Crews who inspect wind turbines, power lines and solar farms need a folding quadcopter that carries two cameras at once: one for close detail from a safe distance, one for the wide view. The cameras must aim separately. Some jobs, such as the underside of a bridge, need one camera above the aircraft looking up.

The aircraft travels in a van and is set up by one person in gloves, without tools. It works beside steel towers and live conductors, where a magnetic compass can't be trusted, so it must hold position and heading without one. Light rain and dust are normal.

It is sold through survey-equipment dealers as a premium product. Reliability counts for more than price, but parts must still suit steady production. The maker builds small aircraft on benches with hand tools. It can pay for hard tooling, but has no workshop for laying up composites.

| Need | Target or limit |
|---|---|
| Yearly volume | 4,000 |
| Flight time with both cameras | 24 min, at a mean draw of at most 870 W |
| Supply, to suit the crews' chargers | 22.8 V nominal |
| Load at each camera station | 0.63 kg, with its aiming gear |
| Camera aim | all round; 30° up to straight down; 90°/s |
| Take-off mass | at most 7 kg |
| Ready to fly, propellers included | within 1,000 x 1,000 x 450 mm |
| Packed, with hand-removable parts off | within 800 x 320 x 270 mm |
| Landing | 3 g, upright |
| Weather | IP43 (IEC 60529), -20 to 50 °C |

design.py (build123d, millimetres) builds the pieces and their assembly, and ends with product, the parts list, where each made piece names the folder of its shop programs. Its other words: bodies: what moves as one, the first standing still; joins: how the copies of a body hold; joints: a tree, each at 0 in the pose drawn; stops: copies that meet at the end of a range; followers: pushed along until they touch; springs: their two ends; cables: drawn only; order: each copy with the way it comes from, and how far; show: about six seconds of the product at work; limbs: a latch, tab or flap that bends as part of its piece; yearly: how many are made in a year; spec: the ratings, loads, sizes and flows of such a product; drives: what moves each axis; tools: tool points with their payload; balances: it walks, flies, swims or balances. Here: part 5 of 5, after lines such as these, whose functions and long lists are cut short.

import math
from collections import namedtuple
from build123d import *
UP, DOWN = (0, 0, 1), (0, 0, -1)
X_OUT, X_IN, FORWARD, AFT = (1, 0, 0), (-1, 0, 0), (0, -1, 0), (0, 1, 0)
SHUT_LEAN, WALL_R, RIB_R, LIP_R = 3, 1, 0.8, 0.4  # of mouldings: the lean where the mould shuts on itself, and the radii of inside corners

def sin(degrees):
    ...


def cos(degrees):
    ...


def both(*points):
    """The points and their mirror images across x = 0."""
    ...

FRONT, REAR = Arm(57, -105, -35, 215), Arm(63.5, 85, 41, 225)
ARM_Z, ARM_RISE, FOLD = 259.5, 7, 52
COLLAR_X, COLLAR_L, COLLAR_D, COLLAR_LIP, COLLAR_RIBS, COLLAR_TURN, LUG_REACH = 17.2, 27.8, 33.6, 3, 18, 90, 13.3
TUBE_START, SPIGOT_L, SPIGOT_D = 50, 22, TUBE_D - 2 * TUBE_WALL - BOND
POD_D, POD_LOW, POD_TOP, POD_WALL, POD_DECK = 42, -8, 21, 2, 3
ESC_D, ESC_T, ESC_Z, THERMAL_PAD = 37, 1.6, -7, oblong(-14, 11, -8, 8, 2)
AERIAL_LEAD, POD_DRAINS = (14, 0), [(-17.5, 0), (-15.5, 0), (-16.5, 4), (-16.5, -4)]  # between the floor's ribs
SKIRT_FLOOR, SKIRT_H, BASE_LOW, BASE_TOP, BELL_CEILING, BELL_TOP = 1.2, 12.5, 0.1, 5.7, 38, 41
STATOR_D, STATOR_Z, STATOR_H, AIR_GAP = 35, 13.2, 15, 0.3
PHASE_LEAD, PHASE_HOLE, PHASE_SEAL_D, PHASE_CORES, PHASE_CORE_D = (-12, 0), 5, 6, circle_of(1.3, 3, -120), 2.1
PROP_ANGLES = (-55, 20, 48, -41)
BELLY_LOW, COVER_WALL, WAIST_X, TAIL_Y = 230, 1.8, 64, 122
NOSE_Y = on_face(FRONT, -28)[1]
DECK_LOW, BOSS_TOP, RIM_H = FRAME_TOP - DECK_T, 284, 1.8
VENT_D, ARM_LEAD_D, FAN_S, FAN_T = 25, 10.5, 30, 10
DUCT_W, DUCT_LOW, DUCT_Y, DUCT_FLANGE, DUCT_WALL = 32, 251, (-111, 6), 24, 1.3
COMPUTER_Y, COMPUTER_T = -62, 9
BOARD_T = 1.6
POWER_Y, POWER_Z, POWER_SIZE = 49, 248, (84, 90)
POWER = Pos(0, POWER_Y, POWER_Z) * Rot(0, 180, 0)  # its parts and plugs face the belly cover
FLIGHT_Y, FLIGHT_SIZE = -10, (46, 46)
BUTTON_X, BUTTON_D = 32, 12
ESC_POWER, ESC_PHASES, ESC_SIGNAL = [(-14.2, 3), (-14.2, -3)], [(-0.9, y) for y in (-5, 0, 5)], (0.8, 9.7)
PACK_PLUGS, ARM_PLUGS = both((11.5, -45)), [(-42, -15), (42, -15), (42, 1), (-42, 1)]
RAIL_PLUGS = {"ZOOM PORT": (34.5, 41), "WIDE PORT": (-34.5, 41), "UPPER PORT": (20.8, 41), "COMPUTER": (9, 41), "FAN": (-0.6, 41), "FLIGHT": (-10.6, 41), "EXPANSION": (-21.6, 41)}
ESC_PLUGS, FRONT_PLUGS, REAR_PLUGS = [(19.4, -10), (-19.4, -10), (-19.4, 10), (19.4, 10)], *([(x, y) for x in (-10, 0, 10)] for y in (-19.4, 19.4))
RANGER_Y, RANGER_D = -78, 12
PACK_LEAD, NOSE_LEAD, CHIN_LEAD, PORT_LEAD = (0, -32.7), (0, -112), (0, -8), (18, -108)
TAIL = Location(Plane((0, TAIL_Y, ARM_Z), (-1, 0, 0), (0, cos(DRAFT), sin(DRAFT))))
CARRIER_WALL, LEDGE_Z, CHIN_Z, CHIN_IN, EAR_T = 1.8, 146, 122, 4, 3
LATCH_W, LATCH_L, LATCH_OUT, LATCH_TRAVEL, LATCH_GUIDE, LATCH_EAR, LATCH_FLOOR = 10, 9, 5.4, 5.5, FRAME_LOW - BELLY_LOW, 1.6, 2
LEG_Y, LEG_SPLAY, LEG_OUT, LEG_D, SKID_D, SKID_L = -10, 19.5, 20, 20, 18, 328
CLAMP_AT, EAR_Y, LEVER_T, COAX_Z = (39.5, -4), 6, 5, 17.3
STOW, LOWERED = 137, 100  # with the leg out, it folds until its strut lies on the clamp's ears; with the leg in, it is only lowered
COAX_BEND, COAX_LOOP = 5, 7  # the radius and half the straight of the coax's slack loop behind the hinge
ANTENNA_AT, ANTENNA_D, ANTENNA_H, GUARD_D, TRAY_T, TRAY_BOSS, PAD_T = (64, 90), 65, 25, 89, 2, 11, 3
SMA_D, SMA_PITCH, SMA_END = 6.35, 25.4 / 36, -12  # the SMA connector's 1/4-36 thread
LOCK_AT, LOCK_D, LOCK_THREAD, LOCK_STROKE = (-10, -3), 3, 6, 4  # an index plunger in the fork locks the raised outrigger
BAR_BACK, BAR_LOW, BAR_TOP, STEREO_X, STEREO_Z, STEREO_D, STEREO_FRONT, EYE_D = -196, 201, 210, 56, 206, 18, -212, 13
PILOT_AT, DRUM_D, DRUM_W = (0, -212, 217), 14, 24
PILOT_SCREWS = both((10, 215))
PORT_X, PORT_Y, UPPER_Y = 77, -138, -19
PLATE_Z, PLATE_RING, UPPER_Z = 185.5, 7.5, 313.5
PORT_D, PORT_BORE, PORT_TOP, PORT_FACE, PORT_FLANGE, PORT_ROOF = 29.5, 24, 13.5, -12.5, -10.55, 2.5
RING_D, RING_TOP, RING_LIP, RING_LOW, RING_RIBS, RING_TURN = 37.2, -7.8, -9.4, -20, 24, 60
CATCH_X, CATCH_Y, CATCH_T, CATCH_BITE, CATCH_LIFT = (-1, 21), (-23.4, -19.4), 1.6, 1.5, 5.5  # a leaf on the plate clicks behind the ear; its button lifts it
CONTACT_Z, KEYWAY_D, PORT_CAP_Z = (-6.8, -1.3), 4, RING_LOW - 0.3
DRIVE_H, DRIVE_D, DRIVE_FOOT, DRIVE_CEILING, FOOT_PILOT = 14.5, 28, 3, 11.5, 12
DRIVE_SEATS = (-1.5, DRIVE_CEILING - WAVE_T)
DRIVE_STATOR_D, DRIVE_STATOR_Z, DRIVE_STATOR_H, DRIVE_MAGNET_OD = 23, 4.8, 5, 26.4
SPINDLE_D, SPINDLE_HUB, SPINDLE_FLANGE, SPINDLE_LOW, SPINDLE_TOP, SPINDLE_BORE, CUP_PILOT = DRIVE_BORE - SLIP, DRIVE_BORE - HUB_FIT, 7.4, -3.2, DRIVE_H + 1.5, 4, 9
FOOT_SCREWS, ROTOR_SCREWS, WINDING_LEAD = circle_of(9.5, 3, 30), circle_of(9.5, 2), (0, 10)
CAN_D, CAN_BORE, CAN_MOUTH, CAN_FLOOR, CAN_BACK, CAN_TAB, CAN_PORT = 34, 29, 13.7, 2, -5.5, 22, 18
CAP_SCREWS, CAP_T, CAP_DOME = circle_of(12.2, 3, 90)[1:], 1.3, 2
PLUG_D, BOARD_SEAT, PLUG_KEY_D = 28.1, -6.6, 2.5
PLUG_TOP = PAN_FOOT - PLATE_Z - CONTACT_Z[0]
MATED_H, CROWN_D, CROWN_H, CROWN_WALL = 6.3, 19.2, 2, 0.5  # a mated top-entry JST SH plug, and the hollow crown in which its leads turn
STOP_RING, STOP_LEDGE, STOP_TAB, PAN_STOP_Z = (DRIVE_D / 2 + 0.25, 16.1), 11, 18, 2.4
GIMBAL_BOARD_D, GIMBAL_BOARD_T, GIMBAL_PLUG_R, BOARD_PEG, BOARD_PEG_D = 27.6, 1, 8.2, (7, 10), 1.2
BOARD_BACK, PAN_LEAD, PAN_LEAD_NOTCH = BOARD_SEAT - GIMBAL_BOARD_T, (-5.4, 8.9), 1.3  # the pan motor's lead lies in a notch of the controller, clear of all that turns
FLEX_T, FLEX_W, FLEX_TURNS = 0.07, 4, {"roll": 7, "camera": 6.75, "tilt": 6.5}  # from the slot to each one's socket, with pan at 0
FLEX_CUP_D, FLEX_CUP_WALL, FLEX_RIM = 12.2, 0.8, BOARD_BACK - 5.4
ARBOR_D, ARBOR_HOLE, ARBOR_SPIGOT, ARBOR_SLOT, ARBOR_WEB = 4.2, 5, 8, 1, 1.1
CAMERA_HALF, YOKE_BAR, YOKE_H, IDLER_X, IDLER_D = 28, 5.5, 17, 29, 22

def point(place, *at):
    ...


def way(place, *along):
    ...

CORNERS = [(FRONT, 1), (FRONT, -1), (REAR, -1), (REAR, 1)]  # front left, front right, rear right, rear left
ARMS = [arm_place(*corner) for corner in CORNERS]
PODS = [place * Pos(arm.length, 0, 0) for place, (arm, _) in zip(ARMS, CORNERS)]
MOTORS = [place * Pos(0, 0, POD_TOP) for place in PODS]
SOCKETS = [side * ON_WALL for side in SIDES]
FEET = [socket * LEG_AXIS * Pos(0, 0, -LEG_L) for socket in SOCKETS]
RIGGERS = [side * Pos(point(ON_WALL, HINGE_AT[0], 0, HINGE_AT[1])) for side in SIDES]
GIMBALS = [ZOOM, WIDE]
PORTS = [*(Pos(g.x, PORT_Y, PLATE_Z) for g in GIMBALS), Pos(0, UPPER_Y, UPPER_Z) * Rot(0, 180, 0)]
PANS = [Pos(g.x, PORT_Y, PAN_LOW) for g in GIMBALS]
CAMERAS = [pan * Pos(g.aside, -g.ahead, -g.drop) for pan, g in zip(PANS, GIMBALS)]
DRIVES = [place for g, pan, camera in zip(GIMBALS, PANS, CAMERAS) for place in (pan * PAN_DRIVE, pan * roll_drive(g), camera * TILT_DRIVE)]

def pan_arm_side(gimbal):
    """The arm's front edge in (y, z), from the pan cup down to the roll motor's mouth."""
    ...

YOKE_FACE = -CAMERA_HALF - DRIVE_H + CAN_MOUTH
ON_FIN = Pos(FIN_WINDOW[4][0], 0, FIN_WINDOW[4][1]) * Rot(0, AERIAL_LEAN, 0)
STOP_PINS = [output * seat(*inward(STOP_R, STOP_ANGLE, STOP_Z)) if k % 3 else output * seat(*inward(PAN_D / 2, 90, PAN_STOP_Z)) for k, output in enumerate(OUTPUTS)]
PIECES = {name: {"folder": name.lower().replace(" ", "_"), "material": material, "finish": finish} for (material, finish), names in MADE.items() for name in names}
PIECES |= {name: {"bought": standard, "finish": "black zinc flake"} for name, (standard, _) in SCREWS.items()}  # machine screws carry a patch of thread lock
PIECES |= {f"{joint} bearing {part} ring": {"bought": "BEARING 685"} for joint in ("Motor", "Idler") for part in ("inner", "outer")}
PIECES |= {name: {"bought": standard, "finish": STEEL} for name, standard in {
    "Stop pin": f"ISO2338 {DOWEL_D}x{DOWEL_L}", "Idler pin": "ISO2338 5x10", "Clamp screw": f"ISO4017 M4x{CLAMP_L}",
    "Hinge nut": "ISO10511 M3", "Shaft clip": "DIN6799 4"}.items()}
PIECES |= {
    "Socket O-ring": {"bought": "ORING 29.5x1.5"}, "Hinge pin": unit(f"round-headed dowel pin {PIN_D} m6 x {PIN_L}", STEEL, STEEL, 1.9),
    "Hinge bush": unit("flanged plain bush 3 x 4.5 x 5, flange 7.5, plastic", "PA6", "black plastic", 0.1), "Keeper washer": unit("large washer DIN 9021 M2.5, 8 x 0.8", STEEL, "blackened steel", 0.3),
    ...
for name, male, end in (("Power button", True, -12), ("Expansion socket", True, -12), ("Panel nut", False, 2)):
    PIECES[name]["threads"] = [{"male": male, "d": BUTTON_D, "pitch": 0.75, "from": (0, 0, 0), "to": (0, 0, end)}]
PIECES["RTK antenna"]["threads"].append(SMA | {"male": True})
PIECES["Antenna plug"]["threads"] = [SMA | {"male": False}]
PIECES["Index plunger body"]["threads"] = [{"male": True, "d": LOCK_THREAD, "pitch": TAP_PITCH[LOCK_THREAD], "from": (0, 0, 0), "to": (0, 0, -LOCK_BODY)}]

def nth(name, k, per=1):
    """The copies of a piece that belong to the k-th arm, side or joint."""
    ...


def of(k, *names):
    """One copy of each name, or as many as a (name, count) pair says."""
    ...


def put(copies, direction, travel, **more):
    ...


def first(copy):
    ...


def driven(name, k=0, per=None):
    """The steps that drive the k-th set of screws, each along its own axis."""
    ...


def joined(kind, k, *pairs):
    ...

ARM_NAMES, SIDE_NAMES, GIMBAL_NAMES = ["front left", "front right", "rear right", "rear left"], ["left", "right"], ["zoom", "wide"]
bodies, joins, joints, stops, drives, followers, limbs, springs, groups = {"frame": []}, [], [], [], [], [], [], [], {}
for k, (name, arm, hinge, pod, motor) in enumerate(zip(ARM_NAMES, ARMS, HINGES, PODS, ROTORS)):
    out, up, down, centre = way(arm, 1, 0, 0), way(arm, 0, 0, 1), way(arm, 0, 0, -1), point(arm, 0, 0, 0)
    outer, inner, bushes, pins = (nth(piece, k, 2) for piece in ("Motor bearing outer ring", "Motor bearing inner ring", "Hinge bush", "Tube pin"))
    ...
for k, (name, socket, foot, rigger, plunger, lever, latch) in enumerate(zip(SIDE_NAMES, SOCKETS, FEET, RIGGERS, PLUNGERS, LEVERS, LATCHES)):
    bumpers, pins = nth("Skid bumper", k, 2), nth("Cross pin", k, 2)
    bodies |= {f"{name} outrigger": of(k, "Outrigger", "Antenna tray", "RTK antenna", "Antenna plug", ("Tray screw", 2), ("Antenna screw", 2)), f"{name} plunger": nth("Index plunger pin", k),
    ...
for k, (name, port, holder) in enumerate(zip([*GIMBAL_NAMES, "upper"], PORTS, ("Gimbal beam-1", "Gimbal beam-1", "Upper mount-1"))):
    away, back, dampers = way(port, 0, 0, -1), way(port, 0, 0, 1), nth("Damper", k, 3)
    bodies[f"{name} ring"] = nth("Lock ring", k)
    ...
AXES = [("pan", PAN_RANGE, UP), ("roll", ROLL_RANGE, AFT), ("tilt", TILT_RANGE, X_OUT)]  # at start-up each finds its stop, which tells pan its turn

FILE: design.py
for g, (name, size, camera) in enumerate(zip(GIMBAL_NAMES, ("Long", "Short"), CAMERAS)):
    links = [f"{name} head", f"{name} pan arm", f"{name} yoke", f"{name} camera"]
    housing, idler, ring_copy = f"{name.title()} housing-1", of(g, "Idler bearing outer ring", "Idler bearing inner ring"), f"Stop ring-{g + 1}"
    holders, dowels = [f"Gimbal head-{g + 1}", f"{size} pan arm-1", f"{size} yoke-1"], nth("Stop pin", g, 3)
    optics = ["Zoom camera module-1", "Zoom bezel-1", "Zoom window-1", *nth("Bezel screw", 0, 4)] if g == 0 else ["Wide camera module-1", "Front lens-1", "Lens hood-1"]
    bodies[links[0]] = [holders[0], dowels[0], *of(g, "Gimbal controller", "Flex cup", "Gimbal plug")]
    bodies[links[1]] = [holders[1], *of(2 * g, "Motor cap", ("Cap screw", 2)), *of(g, ("Pan screw", 2), "Flex arbor")]
    bodies[links[2]] = [holders[2], dowels[1], f"{size} idler arm-1", idler[0], *of(2 * g + 1, "Motor cap", ("Cap screw", 2)), *of(g, ("Roll screw", 2), ("Idler screw", 2))]
    bodies[links[3]] = [housing, dowels[2], idler[1], *optics, *of(g, "Idler pin", ("Tilt screw", 2), ("Module screw", 2))]
    bodies[f"{name} stop ring"] = [ring_copy]
    joins += joined("press", g, ("Idler pin", housing), ("Idler pin", idler[1]), ("Gimbal plug", "Gimbal head")) + joined("glue", g, (idler[0], f"{size} idler arm-1"))
    joins += joined("glue", g, ("Flex arbor", f"Hollow shaft-{3 * g + 1}"), ("Flex cup", "Gimbal controller"))  # two-part epoxy on primed faces
    joints.append({"name": f"{name} coupling", "type": "slide", "on": "frame", "moves": links[0], "at": point(PORTS[g], 0, 0, PORT_FACE), "axis": DOWN, "range": [0, 10], "comes_out": True,
                   "after": {f"{name} release": CATCH_LIFT, f"{name} bayonet": RING_TURN}, "holds_by": of(g, "Lock ring", "Gimbal head")})
    steps = []
    for n, (axis_name, limits, axis) in enumerate(AXES):
        k = 3 * g + n
        up, down, joint = way(DRIVES[k], 0, 0, 1), way(DRIVES[k], 0, 0, -1), f"{name} {axis_name}"
        outer, inner, dowel = nth("Gimbal bearing outer ring", k, 2), nth("Gimbal bearing inner ring", k, 2), put(dowels[n], way(STOP_PINS[k], 0, 0, -1), 5)
        bodies[links[n]] += [*outer, *of(k, "Gimbal motor foot", "Gimbal stator", "Encoder reader", ("Foot screw", 3))]
        bodies[links[n + 1]] += [*inner, *of(k, "Gimbal motor cup", "Gimbal magnet ring", "Hollow shaft", "Gimbal wave washer", "Encoder ring")]
        joins += joined("glue", k, ("Gimbal stator", "Gimbal motor foot"), ("Gimbal magnet ring", "Gimbal motor cup"), ("Encoder ring", "Hollow shaft"), ("Encoder reader", holders[n]))
        joins += joined("press", k, ("Hollow shaft", "Gimbal motor cup"), (dowels[n], "Gimbal motor cup" if n else holders[0]), *((o, "Gimbal motor foot") for o in outer))
        joints.append({"name": joint, "type": "hinge", "on": links[n], "moves": links[n + 1], "at": point(DRIVES[k], 0, 0, sum(DRIVE_SEATS) / 2), "axis": axis, "range": limits})
        stops += [{"joint": joint, "at": at, "between": [dowels[n], holders[n]] if n else [ring_copy, holders[1]]} for at in limits]
        drives.append({"joint": joint, "by": of(k, "Gimbal stator", "Gimbal magnet ring"), "rated": 0.02, "peak": 0.04, "speed": 90})  # a 2305 stator on 8 V, 0.8 A
        steps += [
            {"group": f"{joint} rotor", "steps": [first(f"Gimbal motor cup-{k + 1}"), put(nth("Gimbal magnet ring", k), down, 9), *[dowel] * (n > 0)]},
            {"group": f"{joint} motor", "steps": [
                first(f"Gimbal motor foot-{k + 1}"), put([outer[0], inner[0]], up, 5), put([outer[1], inner[1]], down, 5), put(nth("Gimbal stator", k), up, 9),
                put(nth("Hollow shaft", k), down, 19), put(nth("Gimbal wave washer", k), up, 7), put(f"@{joint} rotor", up, 14), put(nth("Encoder ring", k), down, 3)]},
            {"group": f"{joint} link", "steps": [first(holders[n]), put(f"@{joint} motor", up, 19), *driven("Foot screw", k, 3), put(nth("Encoder reader", k), down, 9), *[dowel] * (n == 0)]}]
    play = 180 - STOP_TAB
    joints.append({"name": f"{name} stop ring", "type": "hinge", "on": links[1], "moves": f"{name} stop ring", "at": point(PANS[g], 0, 0, STOP_LEDGE), "axis": UP, "range": [-play, play]})
    stops += [{"joint": f"{name} stop ring", "at": at, "between": [ring_copy, holders[1]]} for at in (-play, play)]
    followers.append({"joint": f"{name} stop ring", "between": [ring_copy, dowels[0]], "pushed": True})
    front = [put("Zoom camera module-1", FORWARD, 90), {"group": "bezel", "steps": [first("Zoom bezel-1"), put("Zoom window-1", AFT, 7)]}, put("@bezel", FORWARD, 6),
             *driven("Bezel screw")] if g == 0 else [put(optics[:2], FORWARD, 52), put("Lens hood-1", FORWARD, 6)]
    closing = [step for n in (1, 2) for step in (put(nth("Motor cap", 2 * g + n - 1), way(DRIVES[3 * g + n], 0, 0, -1), 5), *driven("Cap screw", 2 * g + n - 1, 2))]  # once the leads are threaded and plugged
    groups[name] = [*steps, {"group": f"{name} idler", "steps": [first(f"{size} idler arm-1"), put(idler, X_OUT, 7)]}, {"group": f"{name} gimbal", "steps": [
        first(f"@{name} roll link"), put(ring_copy, UP, 7), put(f"@{name} pan link", UP, 14), *driven("Pan screw", g, 2), put(f"@{name} tilt link", FORWARD, 5), *driven("Roll screw", g, 2),
        {"put": [housing], "path": [(2, 0, 0), (0, 0, -70)]}, *driven("Tilt screw", g, 2), put(nth("Idler pin", g), X_OUT, 8), put(f"@{name} idler", X_OUT, 8),
        *driven("Idler screw", g, 2), *front, *driven("Module screw", g, 2), *closing,
        put(nth("Flex arbor", g), UP, 16), put(nth("Gimbal controller", g), UP, 8), put(nth("Flex cup", g), UP, 7), put(nth("Gimbal plug", g), UP, 7)]}, groups[f"socket {g + 1}"],
        {"group": f"{name} port", "steps": [first(f"@{name} gimbal"), put(f"@socket {g + 1}", UP, 7 + CROWN_H), *groups[f"ring {g + 1}"]]}, *groups[f"hang {g + 1}"]]

bodies["pilot camera"] = ["Pilot camera-1"]
joints.append({"name": "pilot tilt", "type": "hinge", "on": "frame", "moves": "pilot camera", "at": PILOT_AT, "axis": X_OUT, "range": [-30, 90]})
drives.append({"joint": "pilot tilt", "by": ["Pilot camera cradle-1", "Pilot camera-1"], "rated": 0.004, "peak": 0.008, "speed": 90})
joins += joined("glue", 0, ("Inertial module", "Frame"), ("RTK receiver", "Frame"), ("Upward infrared sensor", "Top cover"),
                ("Downward sensor", "Battery carrier"), ("Stereo camera-1", "Sensor bar"), ("Stereo camera-2", "Sensor bar"), ("Zoom window", "Zoom bezel"), ("Lens hood", "Wide camera module"),
                ("Front lens", "Wide camera module"))
joins += joined("press", 0, ("Port cap", "Gimbal socket-3")) + joined("snap", 0, ("Cover grommet", "Top cover"), *((copy, "Belly cover") for copy in nth("Belly grommet", 0, 4)))
joins += joined("glue", 0, ("Dust mesh-1", "Frame"), ("Dust mesh-2", "Frame"), ("Fan boot", "Heat sink"), ("Air duct", "Frame"))

order = [
    first("Frame-1"), *(step for k, arm in enumerate(ARMS) for step in (*(put(nth(name, k), way(arm, 1, 0, 0), 10) for name in ("Grommet", "Arm root")), *driven("Root screw", k, 4))),
    {"put": ["Fan frame-1", "Fan rotor-1"], "path": [(0, 2, 0), (0, 0, -40)]}, *driven("Fan screw"),
    put("Dust mesh-1", FORWARD, 3), put("Dust mesh-2", AFT, 3), put("Grille-1", FORWARD, 10), put("Grille-2", AFT, 10), *driven("Grille screw"),
    put(["Power button-1", "Expansion socket-1"], way(TAIL, 0, 0, 1), 16), {"put": nth("Panel nut", 0, 2), "path": [way(TAIL, 0, 0, -10), (0, 0, -40)]},
    {"group": "sink", "steps": [first("Heat sink-1"), put("Fan boot-1", FORWARD, 3)]}, put("@sink", DOWN, 45), *driven("Duct screw"), put("Air duct-1", DOWN, 45),
    put("Vision and radio computer-1", DOWN, 16), *driven("Computer screw"), put("Power board-1", DOWN, 16), *driven("Power board screw"),
    put(["Flight controller-1", "Inertial module-1", "RTK receiver-1"], UP, 10), *driven("Flight board screw"),
    # Outriggers and arms go on while the hull is open, so that their leads can be plugged in; the XT30 and SMA plugs are fitted once the leads have passed the grommets
    *(step for name in SIDE_NAMES + ARM_NAMES for step in groups[name]),
    {"group": "lid", "steps": [first("Top cover-1"), put(["Upward infrared sensor-1", "Cover grommet-1"], UP, 12)]}, put("@lid", UP, 14), *driven("Cover screw"),
    {"group": "belly", "steps": [first("Belly cover-1"), put(nth("Belly grommet", 0, 4), DOWN, 5), put(["Battery rail-1", "Battery contact block-1"], DOWN, 6), *driven("Rail screw"),
                                 *driven("Contact screw"), put(nth("Battery latch", 0, 2), UP, 16), put(nth("Latch spring", 0, 2), UP, 10)]},
    put("@belly", DOWN, 12), *driven("Belly screw"),
    {"group": "carrier", "steps": [first("Battery carrier-1"), put("Downward sensor-1", UP, 112)]}, put("@carrier", DOWN, 90), *driven("Carrier screw"),
    put(["Left nose bracket-1", "Right nose bracket-1"], FORWARD, 12), *driven("Bracket screw"),
    {"group": "eyes", "steps": [first("Sensor bar-1"), put(nth("Stereo camera", 0, 2), FORWARD, 16), put(["Pilot camera cradle-1", "Pilot camera-1"], FORWARD, 16), *driven("Pilot screw")]},
    put("@eyes", FORWARD, 10), *driven("Bar screw"), put(nth("Beam stay", 0, 2), DOWN, 10),
    {"group": "beam", "steps": [first("Gimbal beam-1"), *groups["dampers 1"], *groups["dampers 2"]]}, put("@beam", DOWN, 10), *driven("Beam screw"), *driven("Stay screw"),
    {"group": "mount", "steps": [first("Upper mount-1"), *groups["dampers 3"]]}, put("@mount", UP, 8), *driven("Mount screw"),
    groups["socket 3"], {"group": "upper port", "steps": [first("@socket 3"), *groups["ring 3"], put("Port cap-1", UP, 14)]}, *groups["hang 3"],
    *(step for name in GIMBAL_NAMES for step in groups[name]), *(step for name in ARM_NAMES for step in groups[f"{name} propeller"]),
    *(put(nth("Battery", k), AFT, 160, aside={f"Battery latch-{k + 1}": (0, 0, LATCH_TRAVEL)}) for k in range(2))]


def lead(d, *runs, finish="black rubber"):
    """A cable along runs of (body, place, points); at each point it heads between its neighbours."""
    stations = [(body, Vector(point(place, *at))) for body, place, *points in runs for at in points]
    legs = [(b - a).normalized() for (_, a), (_, b) in zip(stations, stations[1:])]
    headings = [(a + b).normalized() for a, b in zip(legs[:1] + legs, legs + legs[-1:])]
    return {"d": d, "finish": finish, "through": [[body, tuple(at), tuple(heading)] for (body, at), heading in zip(stations, headings)]}


def inside(*points, side=1):
    return ("frame", Location(), *((side * x, y, z) for x, y, z in points))


def on_power(at, rise):
    return point(POWER, *at, BOARD_T + rise)


def on_flight(at):
    return (at[0], FLIGHT_Y + at[1], BOSS_TOP + BOARD_T + 1.5)


# Rails and what hangs on them
#   22.8 V, 100 A peak: both packs in parallel, switched and fused inside the packs > contact block > a 12 AWG pair and an XT60 for each pack > power board
#       > a 40 A fuse, an XT30 and a 16 AWG pair to each speed controller, which limits its current to 25 A > three phase leads to its motor; it also lights the lamp
#   5 V for flight, 3 A, behind a 2 A fuse of its own: flight controller > inertial module, RTK receiver, infrared sensor
#   A 6.3 A fuse feeds the other four converters:
#   12 V, 3 A: computer (which feeds the stereo, pilot and downward cameras), fan, and both cameras by the port cables
#   8 V, 3 A, one for each gimbal (2.4 A peak): its own plug > port cable > gimbal controller > one lead to each gimbal motor (0.8 A peak) and its encoder.
#       The roll, tilt and camera leads cross pan as a clock spring: one single-layer polyimide flex each, 4 wide with 18 um rolled copper, and 0.8 wide tracks for phases and 12 V
#       Two gimbals fly at a time: the upper port takes the zoom gimbal's place, and its converter
#   5 V for accessories, 3 A, behind a resettable fuse: expansion socket
#   Signals: power button > packs and flight controller > speed controllers, computer; computer > aerials in the fins, ports; RTK receiver > both antennas;
#       each camera's inertial sensor > its gimbal controller
#   There is no brake and no stop button: a stick command stops the motors, and a speed controller stops when its signal fails
# Pack, arm and phase leads are single cores; any other lead holds all the cores of its plug, and is drawn as one
RED, COMPUTER_Z, ESC_TOP, FLOOR_Z = "#b02820 plastic", DUCT_LOW - COMPUTER_T / 2, ESC_Z + ESC_T, BELLY_LOW + COVER_WALL + 1.8
cables = []
for side in (1, -1):  # a loop in each pack lead lets the belly cover down far enough to unplug it
    for (start, r, pin), finish in zip(((2.3, 13, -3.6), (6.9, 8.4, 3.6)), ("black rubber", RED)[::side]):
        x, y, z = on_power((-PACK_PLUGS[0][0] - pin, PACK_PLUGS[0][1]), 4.2)
        loop = [(26 + r * sin(a), -19 + r * cos(a), 234.6 + max(0, a) / 45) for a in (-45, 0, 60, 120, 180, 235)]
        cables.append(lead(4.4, inside((start, PACK_LEAD[1], BELLY_LOW), (start + 0.6, -30.5, 234), *loop, (x, -12, z), (x, y, z), side=side), finish=finish))
for k, (name, arm, pod, (corner, side)) in enumerate(zip(ARM_NAMES, ARMS, PODS, CORNERS)):
    body, front = f"{name} arm", corner is FRONT
    (_, plug_y, plug_z), signal = on_power(ARM_PLUGS[k], 2.6), (abs(ESC_PLUGS[k][0]), ESC_PLUGS[k][1])

    def along_arm(y, z):
        """The fold draws 18 mm through the grommet; each lead has a loop of 25 mm or more in the hull."""
        return ("frame", arm, (-12, y, z), (4, y, z)), (body, arm, (TUBE_START, y, z), (corner.length - 26, y, z))

    for (x, y), s, finish in zip(ESC_POWER, (1, -1), (RED, "black rubber")):
        lane = [(54.6, 25, 247), (54.6, 10, 256), (54.5, -20, 262), (53.5, -42, 263), (51, -57, 271), (41, -62, 273), (32, -63, 266), (29, -72, 257), (34, -85, 256)] if front else [
            (58, 50, 245), (66, 52, 253), (64, 52, 266), (53, 50, 273), (42, 53, 270), (39, 62, 262)]
        cables.append(lead(3, inside((POWER_SIZE[0] / 2, plug_y + 2.5 * s, plug_z), (50, plug_y + 2 * s, plug_z), *((u, v + 1.2 * s, w + 1.2 * s) for u, v, w in lane), side=side),
                           *along_arm(y * 0.55, 0), (body, pod, (x, y, ESC_TOP + 1.5)), finish=finish))
    cables.append(lead(7.4, ("frame", arm, (-9, 0, 0), (4, 0, 0)), (body, arm, (TUBE_START, 0, 0), (TUBE_START + 12, 0, 0))))
    lane = [(35, -29, 276), (33, -42, 264), (38, -50, 249), (48, -58, 247), (50, -70, 256), (42, -78, 266), (37, -86, 264)] if front else [
        (35, 8, 277), (45, 16, 270), (52, 28, 258), (58, 38, 258), (56, 42, 268), (46, 43, 264), (43, 58, 256)]
    cables.append(lead(1.4, inside(on_flight(signal), (30, FLIGHT_Y + signal[1] * 1.3, 286), *lane, side=side), *along_arm(0, 2.6),
                       (body, pod, (-14, 3.5, 8), (ESC_SIGNAL[0] - 4, ESC_SIGNAL[1] - 2, 8), (*ESC_SIGNAL, ESC_TOP + 4))))
    lane = [(25, -84, COMPUTER_Z), (33, -76, 246), (43, -68, 242), (53, -76, 243), (49, -83, 248), (40, -86, 252)] if front else [
        (25, -40, COMPUTER_Z), (36, -30, 251), (38, -8, 256), (26, 8, 262), (24, 28, 266), (32, 40, 254), (26, 56, 253), (30, 66, 256), (43, 66, 255)]
    cables.append(lead(1.2, inside(*lane, side=side), *along_arm(0, -2.6),
                       (body, pod, (-4, -2.5, 7), (9, -1, 6), (*AERIAL_LEAD, ESC_TOP + 3), (*AERIAL_LEAD, -15.5), (AERIAL_LEAD[0] - 1, 0, -21), point(ON_FIN, -0.5, 0, 59))))
    for (x, y), (u, v) in zip(ESC_PHASES, PHASE_CORES):  # a loop in each lets the speed controller stand on edge outside the pod while they are soldered
        hole = (PHASE_LEAD[0] + u, PHASE_LEAD[1] + v)
        cables.append(lead(PHASE_CORE_D, (body, pod, (x, y, ESC_TOP + 1), (4.5, y, -3), (11, y, 3.5), (4.5, y, 10), (-5.5, y * 0.6, 9), (*hole, POD_TOP - POD_DECK - 2.5),
                                          (*hole, POD_TOP - POD_DECK), (*hole, POD_TOP + BASE_TOP + 1), (*hole, POD_TOP + STATOR_Z - 2.5))))


def coax_loop():
    """The two halves of an S between the fork's ears, in the socket's coordinates. It has 33 mm of slack, and stowing the outrigger draws 31."""
    r, y, x, z = COAX_BEND, COAX_LOOP, COAX_BEND + 0.5, COAX_Z
    lower, upper = ([(x, s * (y + r * sin(a)), z + r * (2 - s - cos(a))) for a in (0, 60, 120, 180)] for s in (1, -1))
    return [(0, 0, z), (x - r + r * sin(45), r - r * cos(45), z), *lower], [*upper, (x - 1, r * sin(45) - r, z + r * (5 - cos(45))), (x - 1.5, 0, z + 5 * r)]


for k, (name, socket, rigger, side) in enumerate(zip(SIDE_NAMES, SOCKETS, RIGGERS, (1, -1))):
    cables.append(lead(1.6, inside((20, 36, 285), (30, 20, 285), (34, 4, 280), (42, LEG_Y, COAX_Z + ARM_Z), side=side), ("frame", socket, (-6, 0, COAX_Z), *coax_loop()[0]),
                       (f"{name} outrigger", socket, *coax_loop()[1]), (f"{name} outrigger", rigger, (-19.5, 0, 22), (-7, 0, 36), (24, 0, 66), (31, 11, 72),
                        (34, 16, 66), (ANTENNA_AT[0] - 8, 16, 65), (ANTENNA_AT[0], 4, 66), (ANTENNA_AT[0], 0, ANTENNA_AT[1] + SMA_END - 5))))


def from_plug(name, x, end=14):
    """From a plug under the power board, down to a lane along the belly, and forward in it."""
    at = on_power(RAIL_PLUGS[name], 7)
    return at, (at[0], at[1] - 3, FLOOR_Z + 1), (at[0], at[1] - 7, FLOOR_Z), (x, 62, FLOOR_Z), (x, end + 5, FLOOR_Z), (x, end, FLOOR_Z + 0.5)


def flex_coil(layer, turns):
    """One flex lead's spiral, from the cup's wall in to the arbor's slot. Its ends are bonded along wall and arbor, so that it leaves both on a tangent."""
    inner, steps = ARBOR_D / 2 + (layer + 0.5) * FLEX_T, round(turns * FLEX_POINTS)
    return [point(Rot(0, 0, 360 * k / FLEX_POINTS), inner + (FLEX_WALL_R - inner) * k / steps, 0, FLEX_Z) for k in range(steps - 1, 0, -1)]


FLEX_POINTS, FLEX_WALL_R, FLEX_Z, POLYIMIDE = 12, FLEX_CUP_D / 2 - FLEX_CUP_WALL - FLEX_T / 2, BOARD_BACK - FLEX_CUP_WALL - LIP_R - FLEX_W / 2, "#c8781e plastic"
for g, (name, gimbal, pan, camera, side) in enumerate(zip(GIMBAL_NAMES, GIMBALS, PANS, CAMERAS, (-1, 1))):
    pan_drive, roll, tilt = DRIVES[3 * g:3 * g + 3]
    head, arm, yoke, (_, knee, _), back = f"{name} head", f"{name} pan arm", f"{name} yoke", pan_arm_side(gimbal), CAN_BACK - CAP_DOME + 0.7
    board, roof = BOARD_SEAT - GIMBAL_BOARD_T, PLUG_TOP - CROWN_H + CROWN_WALL
    cables.append(lead(3, inside(*from_plug(f"{name.upper()} PORT", side * 30)),
                       inside((29, -4, 243), (31, -34, 247), (30, -88, 241), (20, -104, 239), (*PORT_LEAD, BELLY_LOW + 3), (*PORT_LEAD, BELLY_LOW - 2), (26, -113, 218),
                              (62, -130, 215), (PORT_X, PORT_Y, PLATE_Z + PORT_TOP + 3), (PORT_X, PORT_Y, PLATE_Z + 9), (PORT_X, PORT_Y, PLATE_Z + CONTACT_Z[1]), side=side)))
    cables.append(lead(1.6, inside((20, COMPUTER_Y - 32, COMPUTER_Z), (20, -100, 244), (20, -104, 239), side=side)))  # its branch for video and commands
    cables.append(lead(1, (head, pan_drive, (5.5, -5.5, roof), (6.6, -6.6, board - 3), (7, -7, board))))  # plug to controller
    mouth, tail, fork = board - 4.3, board - MATED_H, (-3.2, 9.1, -4.4)
    cables.append(lead(1.1, (head, pan_drive, (0, GIMBAL_PLUG_R, mouth), (0, 8, tail), (-1.2, 7.8, roof + 0.8), (-3.6, 7.2, roof + 0.8), (-5, 7, tail),
                             (*PAN_LEAD, mouth + 0.8), (*PAN_LEAD, board - 2.5), (*PAN_LEAD, board),
                             (*PAN_LEAD, BOARD_SEAT + 0.2), fork, (-1, 9.8, -3.8), (*WINDING_LEAD, -2), (*WINDING_LEAD, DRIVE_STATOR_Z - 1.2))))  # pan motor
    cables.append(lead(0.7, (head, pan_drive, fork, (-2.7, 7.2, -4.3), (-2.5, 5.8, SPINDLE_LOW))))  # its encoder
    cables.append(lead(FLEX_T, (head, pan_drive, (0, -GIMBAL_PLUG_R, mouth), (0, -8, tail), (0, -7, tail - 1), (0, -FLEX_CUP_D / 2, FLEX_RIM - 0.3)), finish=POLYIMIDE))  # the camera's inertial sensor, a branch of its flex
    for n, (goal, u) in enumerate((("roll", -0.6), ("tilt", 0.6), ("camera", 0))):
        layer, turn = list(FLEX_TURNS).index(goal), pan_drive * Rot(0, 0, 360 * FLEX_TURNS[goal])
        coil, v, splice = flex_coil(layer, FLEX_TURNS[goal]), (1 - layer) * FLEX_T, (u, 20, 3.2)
        start = [(GIMBAL_PLUG_R, 0, roof)] if goal == "camera" else [(GIMBAL_PLUG_R, 0, mouth), (8, 0, tail), (7, 0, tail - 1)]
        over_rim = [(FLEX_CUP_D / 2, 0, FLEX_RIM - 0.3), (FLEX_WALL_R + 0.2, 0, FLEX_RIM - 0.2), (FLEX_WALL_R, 0, FLEX_RIM + 0.5), (FLEX_WALL_R, 0, FLEX_Z - 0.6)]
        # The tail, 2.6 wide, turns with the shaft and isn't twisted; in the arm's channel it is soldered to its round lead, under a sealed sleeve
        cables.append(lead(FLEX_T, (head, turn, *start, *over_rim), (head, pan_drive, *coil[:-FLEX_POINTS]),
                           (arm, pan_drive, *coil[-FLEX_POINTS:], (1.7, 0.5 + v, FLEX_Z), (1, v, FLEX_Z), (0.4, v, FLEX_Z + 1), (0.4, v, board), (0.4, v, SPINDLE_LOW + ARBOR_SPIGOT + 1)),
                           (arm, pan, (0, v, 5), (0, 2.6, 2.4 + v), (0, 13, 2.8 + v), (0, 17, 3.2 + v), splice), finish=POLYIMIDE))
        runs = [(arm, pan, splice, (u, knee[0] + 6, knee[1] + 4)), (arm, roll, (u, CAN_PORT + 2, -3.7))]
        into_shaft = [(8, -4.8), (3.8, back), (0.8, back + 1.5)]
        if n == 0:
            runs.append((arm, roll, (u, 12.5, -3.9), (u / 2, WINDING_LEAD[1], -1), (u / 2, WINDING_LEAD[1], DRIVE_STATOR_Z - 1.2)))
        else:
            runs += [(arm, roll, *((u, y, z) for y, z in into_shaft)), (yoke, roll, (u, 0, -2), (u, 0, DRIVE_H + 4)),
                     (yoke, camera, (-5 - gimbal.aside, gimbal.reach - 2.5, u), (YOKE_FACE + 2, gimbal.reach - 3.5, u), (YOKE_FACE - 3, gimbal.reach - 9, u)),
                     (yoke, tilt, (-u, 24, 6), (-u, CAN_PORT + 0.9, 0), (-u, 16, -3.7))]
            runs += [(yoke, tilt, (-u, 12.5, -3.9), (-u / 2, WINDING_LEAD[1], -1), (-u / 2, WINDING_LEAD[1], DRIVE_STATOR_Z - 1.2))] if n == 1 else [
                (yoke, tilt, *((0, y, z) for y, z in into_shaft)), (f"{name} camera", tilt, (0, 0, -2), (0, 0, DRIVE_H + CAMERA_HALF - 20.5))]
        cables.append(lead(1.1, *runs))
    cables += [lead(0.7, (body, place, (0, 12.5, -3.9), (-2, 9.5, -3.9), (-2.5, 5.8, SPINDLE_LOW))) for body, place in ((arm, roll), (yoke, tilt))]  # branches to the encoders

COMPUTER_FRONT, COMPUTER_BACK = COMPUTER_Y - 32, COMPUTER_Y + 32
cables += [lead(1.6, inside((x * 0.1, COMPUTER_FRONT, COMPUTER_Z), (x * 0.05, -106, 243), *((x * 0.015, NOSE_LEAD[1] + (-0.45 if x else 0.95), BELLY_LOW + rise) for rise in (4, -2)),
                            (x * 0.1, -124, 220), (x * 0.3, -172, 211 if x else z), (x * 0.88, -186, z), (x, BAR_BACK - 2.5, z))) for x, z in [*both((STEREO_X, STEREO_Z)), (0, PILOT_SCREWS[0][1])]]
cables += [
    lead(3, inside((14, COMPUTER_BACK, COMPUTER_Z + 2), (6, -16, 248), (*CHIN_LEAD, 238), (*CHIN_LEAD, BELLY_LOW - 4), (*CHIN_LEAD, CHIN_Z + CARRIER_WALL + 14))),  # downward sensor
    lead(2, inside(*from_plug("UPPER PORT", -26), (-26, -4, 245), (-32, -22, 258), (-32, -31, 279), (-25, -37, 287), (-13, -34, 291), (-3, UPPER_Y - 5, 290),
                   (0, UPPER_Y, 293.5), (0, UPPER_Y, 298), (0, UPPER_Y, UPPER_Z - CONTACT_Z[1]))),  # upper socket
    lead(1.4, inside((-25, -46, COMPUTER_Z), (-30, -36, 251), (-32, -22, 258))),  # its branch for video and commands
    lead(2, inside(*from_plug("COMPUTER", -22), (-22, -4, 245), (-20, COMPUTER_BACK, COMPUTER_Z))),  # 12 V to the computer
    lead(1.4, inside((-9.9, PACK_LEAD[1], BELLY_LOW), (-10, -31, 233.4), (-9, -26, 233), (-7, 10, 233), (-14, 76, 233), (-16, 81, 233.2), (-26, 96, 238), (-28, 101, 252), point(TAIL, BUTTON_X, 0, -12))),  # wakes the packs
    lead(1.6, inside(*from_plug("FAN", 22), (23, -4, 246), (22, -22, 256), (22, -104, 268), (FAN_S / 2, NOSE_Y + 8, 264))),  # fan
    lead(1.6, inside(*from_plug("FLIGHT", 34, 48), (44, 42, 236), (47, 42, 250), (40, 42, 274), (30, 39, 284), (24, 29.5, 287), (15, 27.6, 287), (9.6, 25, 287), (8.4, 19, 287), on_flight(REAR_PLUGS[2]))),  # 5 V to the flight controller
    lead(1.4, inside(on_power(RAIL_PLUGS["EXPANSION"], 7), (23, 93, 235), (27, 97.5, 240), (28, 101, 252), point(TAIL, -BUTTON_X, 0, -12))),  # 5 V to the expansion socket
    lead(1.6, inside(on_flight(REAR_PLUGS[1]), (0, 30, 286))),  # RTK receiver
    lead(1.6, inside(on_flight(FRONT_PLUGS[1]), (0, -44, 286))),  # inertial module
    lead(1.4, inside(on_flight(FRONT_PLUGS[0]), (-11, -38, 284.5), (-17, -48, 284), (-15, -70, 284), (-RANGER_D / 2, RANGER_Y, 287))),  # infrared sensor
    lead(1.6, inside(on_flight(FRONT_PLUGS[2]), (14, -38, 287), (27, -37, 285), (31, -33, 278), (32, -42, 256), (25, -50, COMPUTER_Z))),  # computer
    *(lead(1.4, inside(on_flight(REAR_PLUGS[0]), (-7 + 1.5 * s, 20, 288), (9.5 * s, 26, 289), (15 * s, 27.6, 289), (24 * s, 29.5, 289),
                       (30 * s, 46, 285), (30 * s, 62, 276), (27 * s, 94, 264), point(TAIL, -s * BUTTON_X, 0, -12)))
      for s in (-1, 1)),  # power button, and the expansion socket's signals
]


def flying(turns, pan, roll, tilt):
    rotors = {f"{name} propeller": 360 * (turns if k % 2 else -turns) - PROP_ANGLES[k] for k, name in enumerate(ARM_NAMES)}
    cameras = {f"{name} {axis}": value for name in GIMBAL_NAMES for axis, value in (("pan", pan), ("roll", roll), ("tilt", tilt))}
    return {"move": rotors | cameras | {"pilot tilt": tilt}, "seconds": 1.1, "steady": True}


def by_hand(seconds, **moves):
    return {"move": {f"{name} {joint.replace('_', '.')}": value for name in ARM_NAMES for joint, value in moves.items()}, "seconds": seconds}


show = [flying(3, 25, 0, -20), flying(6, -25, -20, 30), flying(9, 0, 20, 75), flying(12, 0, 0, 0), by_hand(0.3, lock_turn=COLLAR_TURN), by_hand(0.3, lock_slide=30), by_hand(1.2, fold=FOLD)]
show[-2]["move"] |= {f"{name} outrigger lock": LOCK_STROKE for name in SIDE_NAMES}
show[-1]["move"] |= {f"{name} outrigger fold": LOWERED for name in SIDE_NAMES}

product = {
    "name": "Folding inspection quadcopter with two gimbal cameras",
    "yearly": 4000,
    "pieces": PIECES, "bodies": bodies, "joins": joins, "joints": joints, "stops": stops, "followers": followers, "limbs": limbs, "springs": springs, "drives": drives,
    "cables": cables, "order": order, "show": show,
    "tools": [{"on": f"Gimbal socket-{k + 1}", "at": point(PORTS[k], 0, 0, PORT_FACE), "payload_kg": 0.63} for k in range(2)],
    "balances": True,
    "spec": {"grams": 6100, "volts": 22.8, "watts": 870, "run_hours": 0.4, "ip": 43, "celsius": [-20, 50], "use": "outdoor",
             "loads": [{"on": "Motor pod-1", "newtons": 35, "way": way(PODS[0], 0, 0, 1), "at": point(MOTORS[0], 0, 0, 0)},
                       {"on": "Skid tee-1", "newtons": 90, "way": UP, "at": point(FEET[0], 0, 0, -SKID_D / 2 - 2)}]},  # landing at 3 g
}
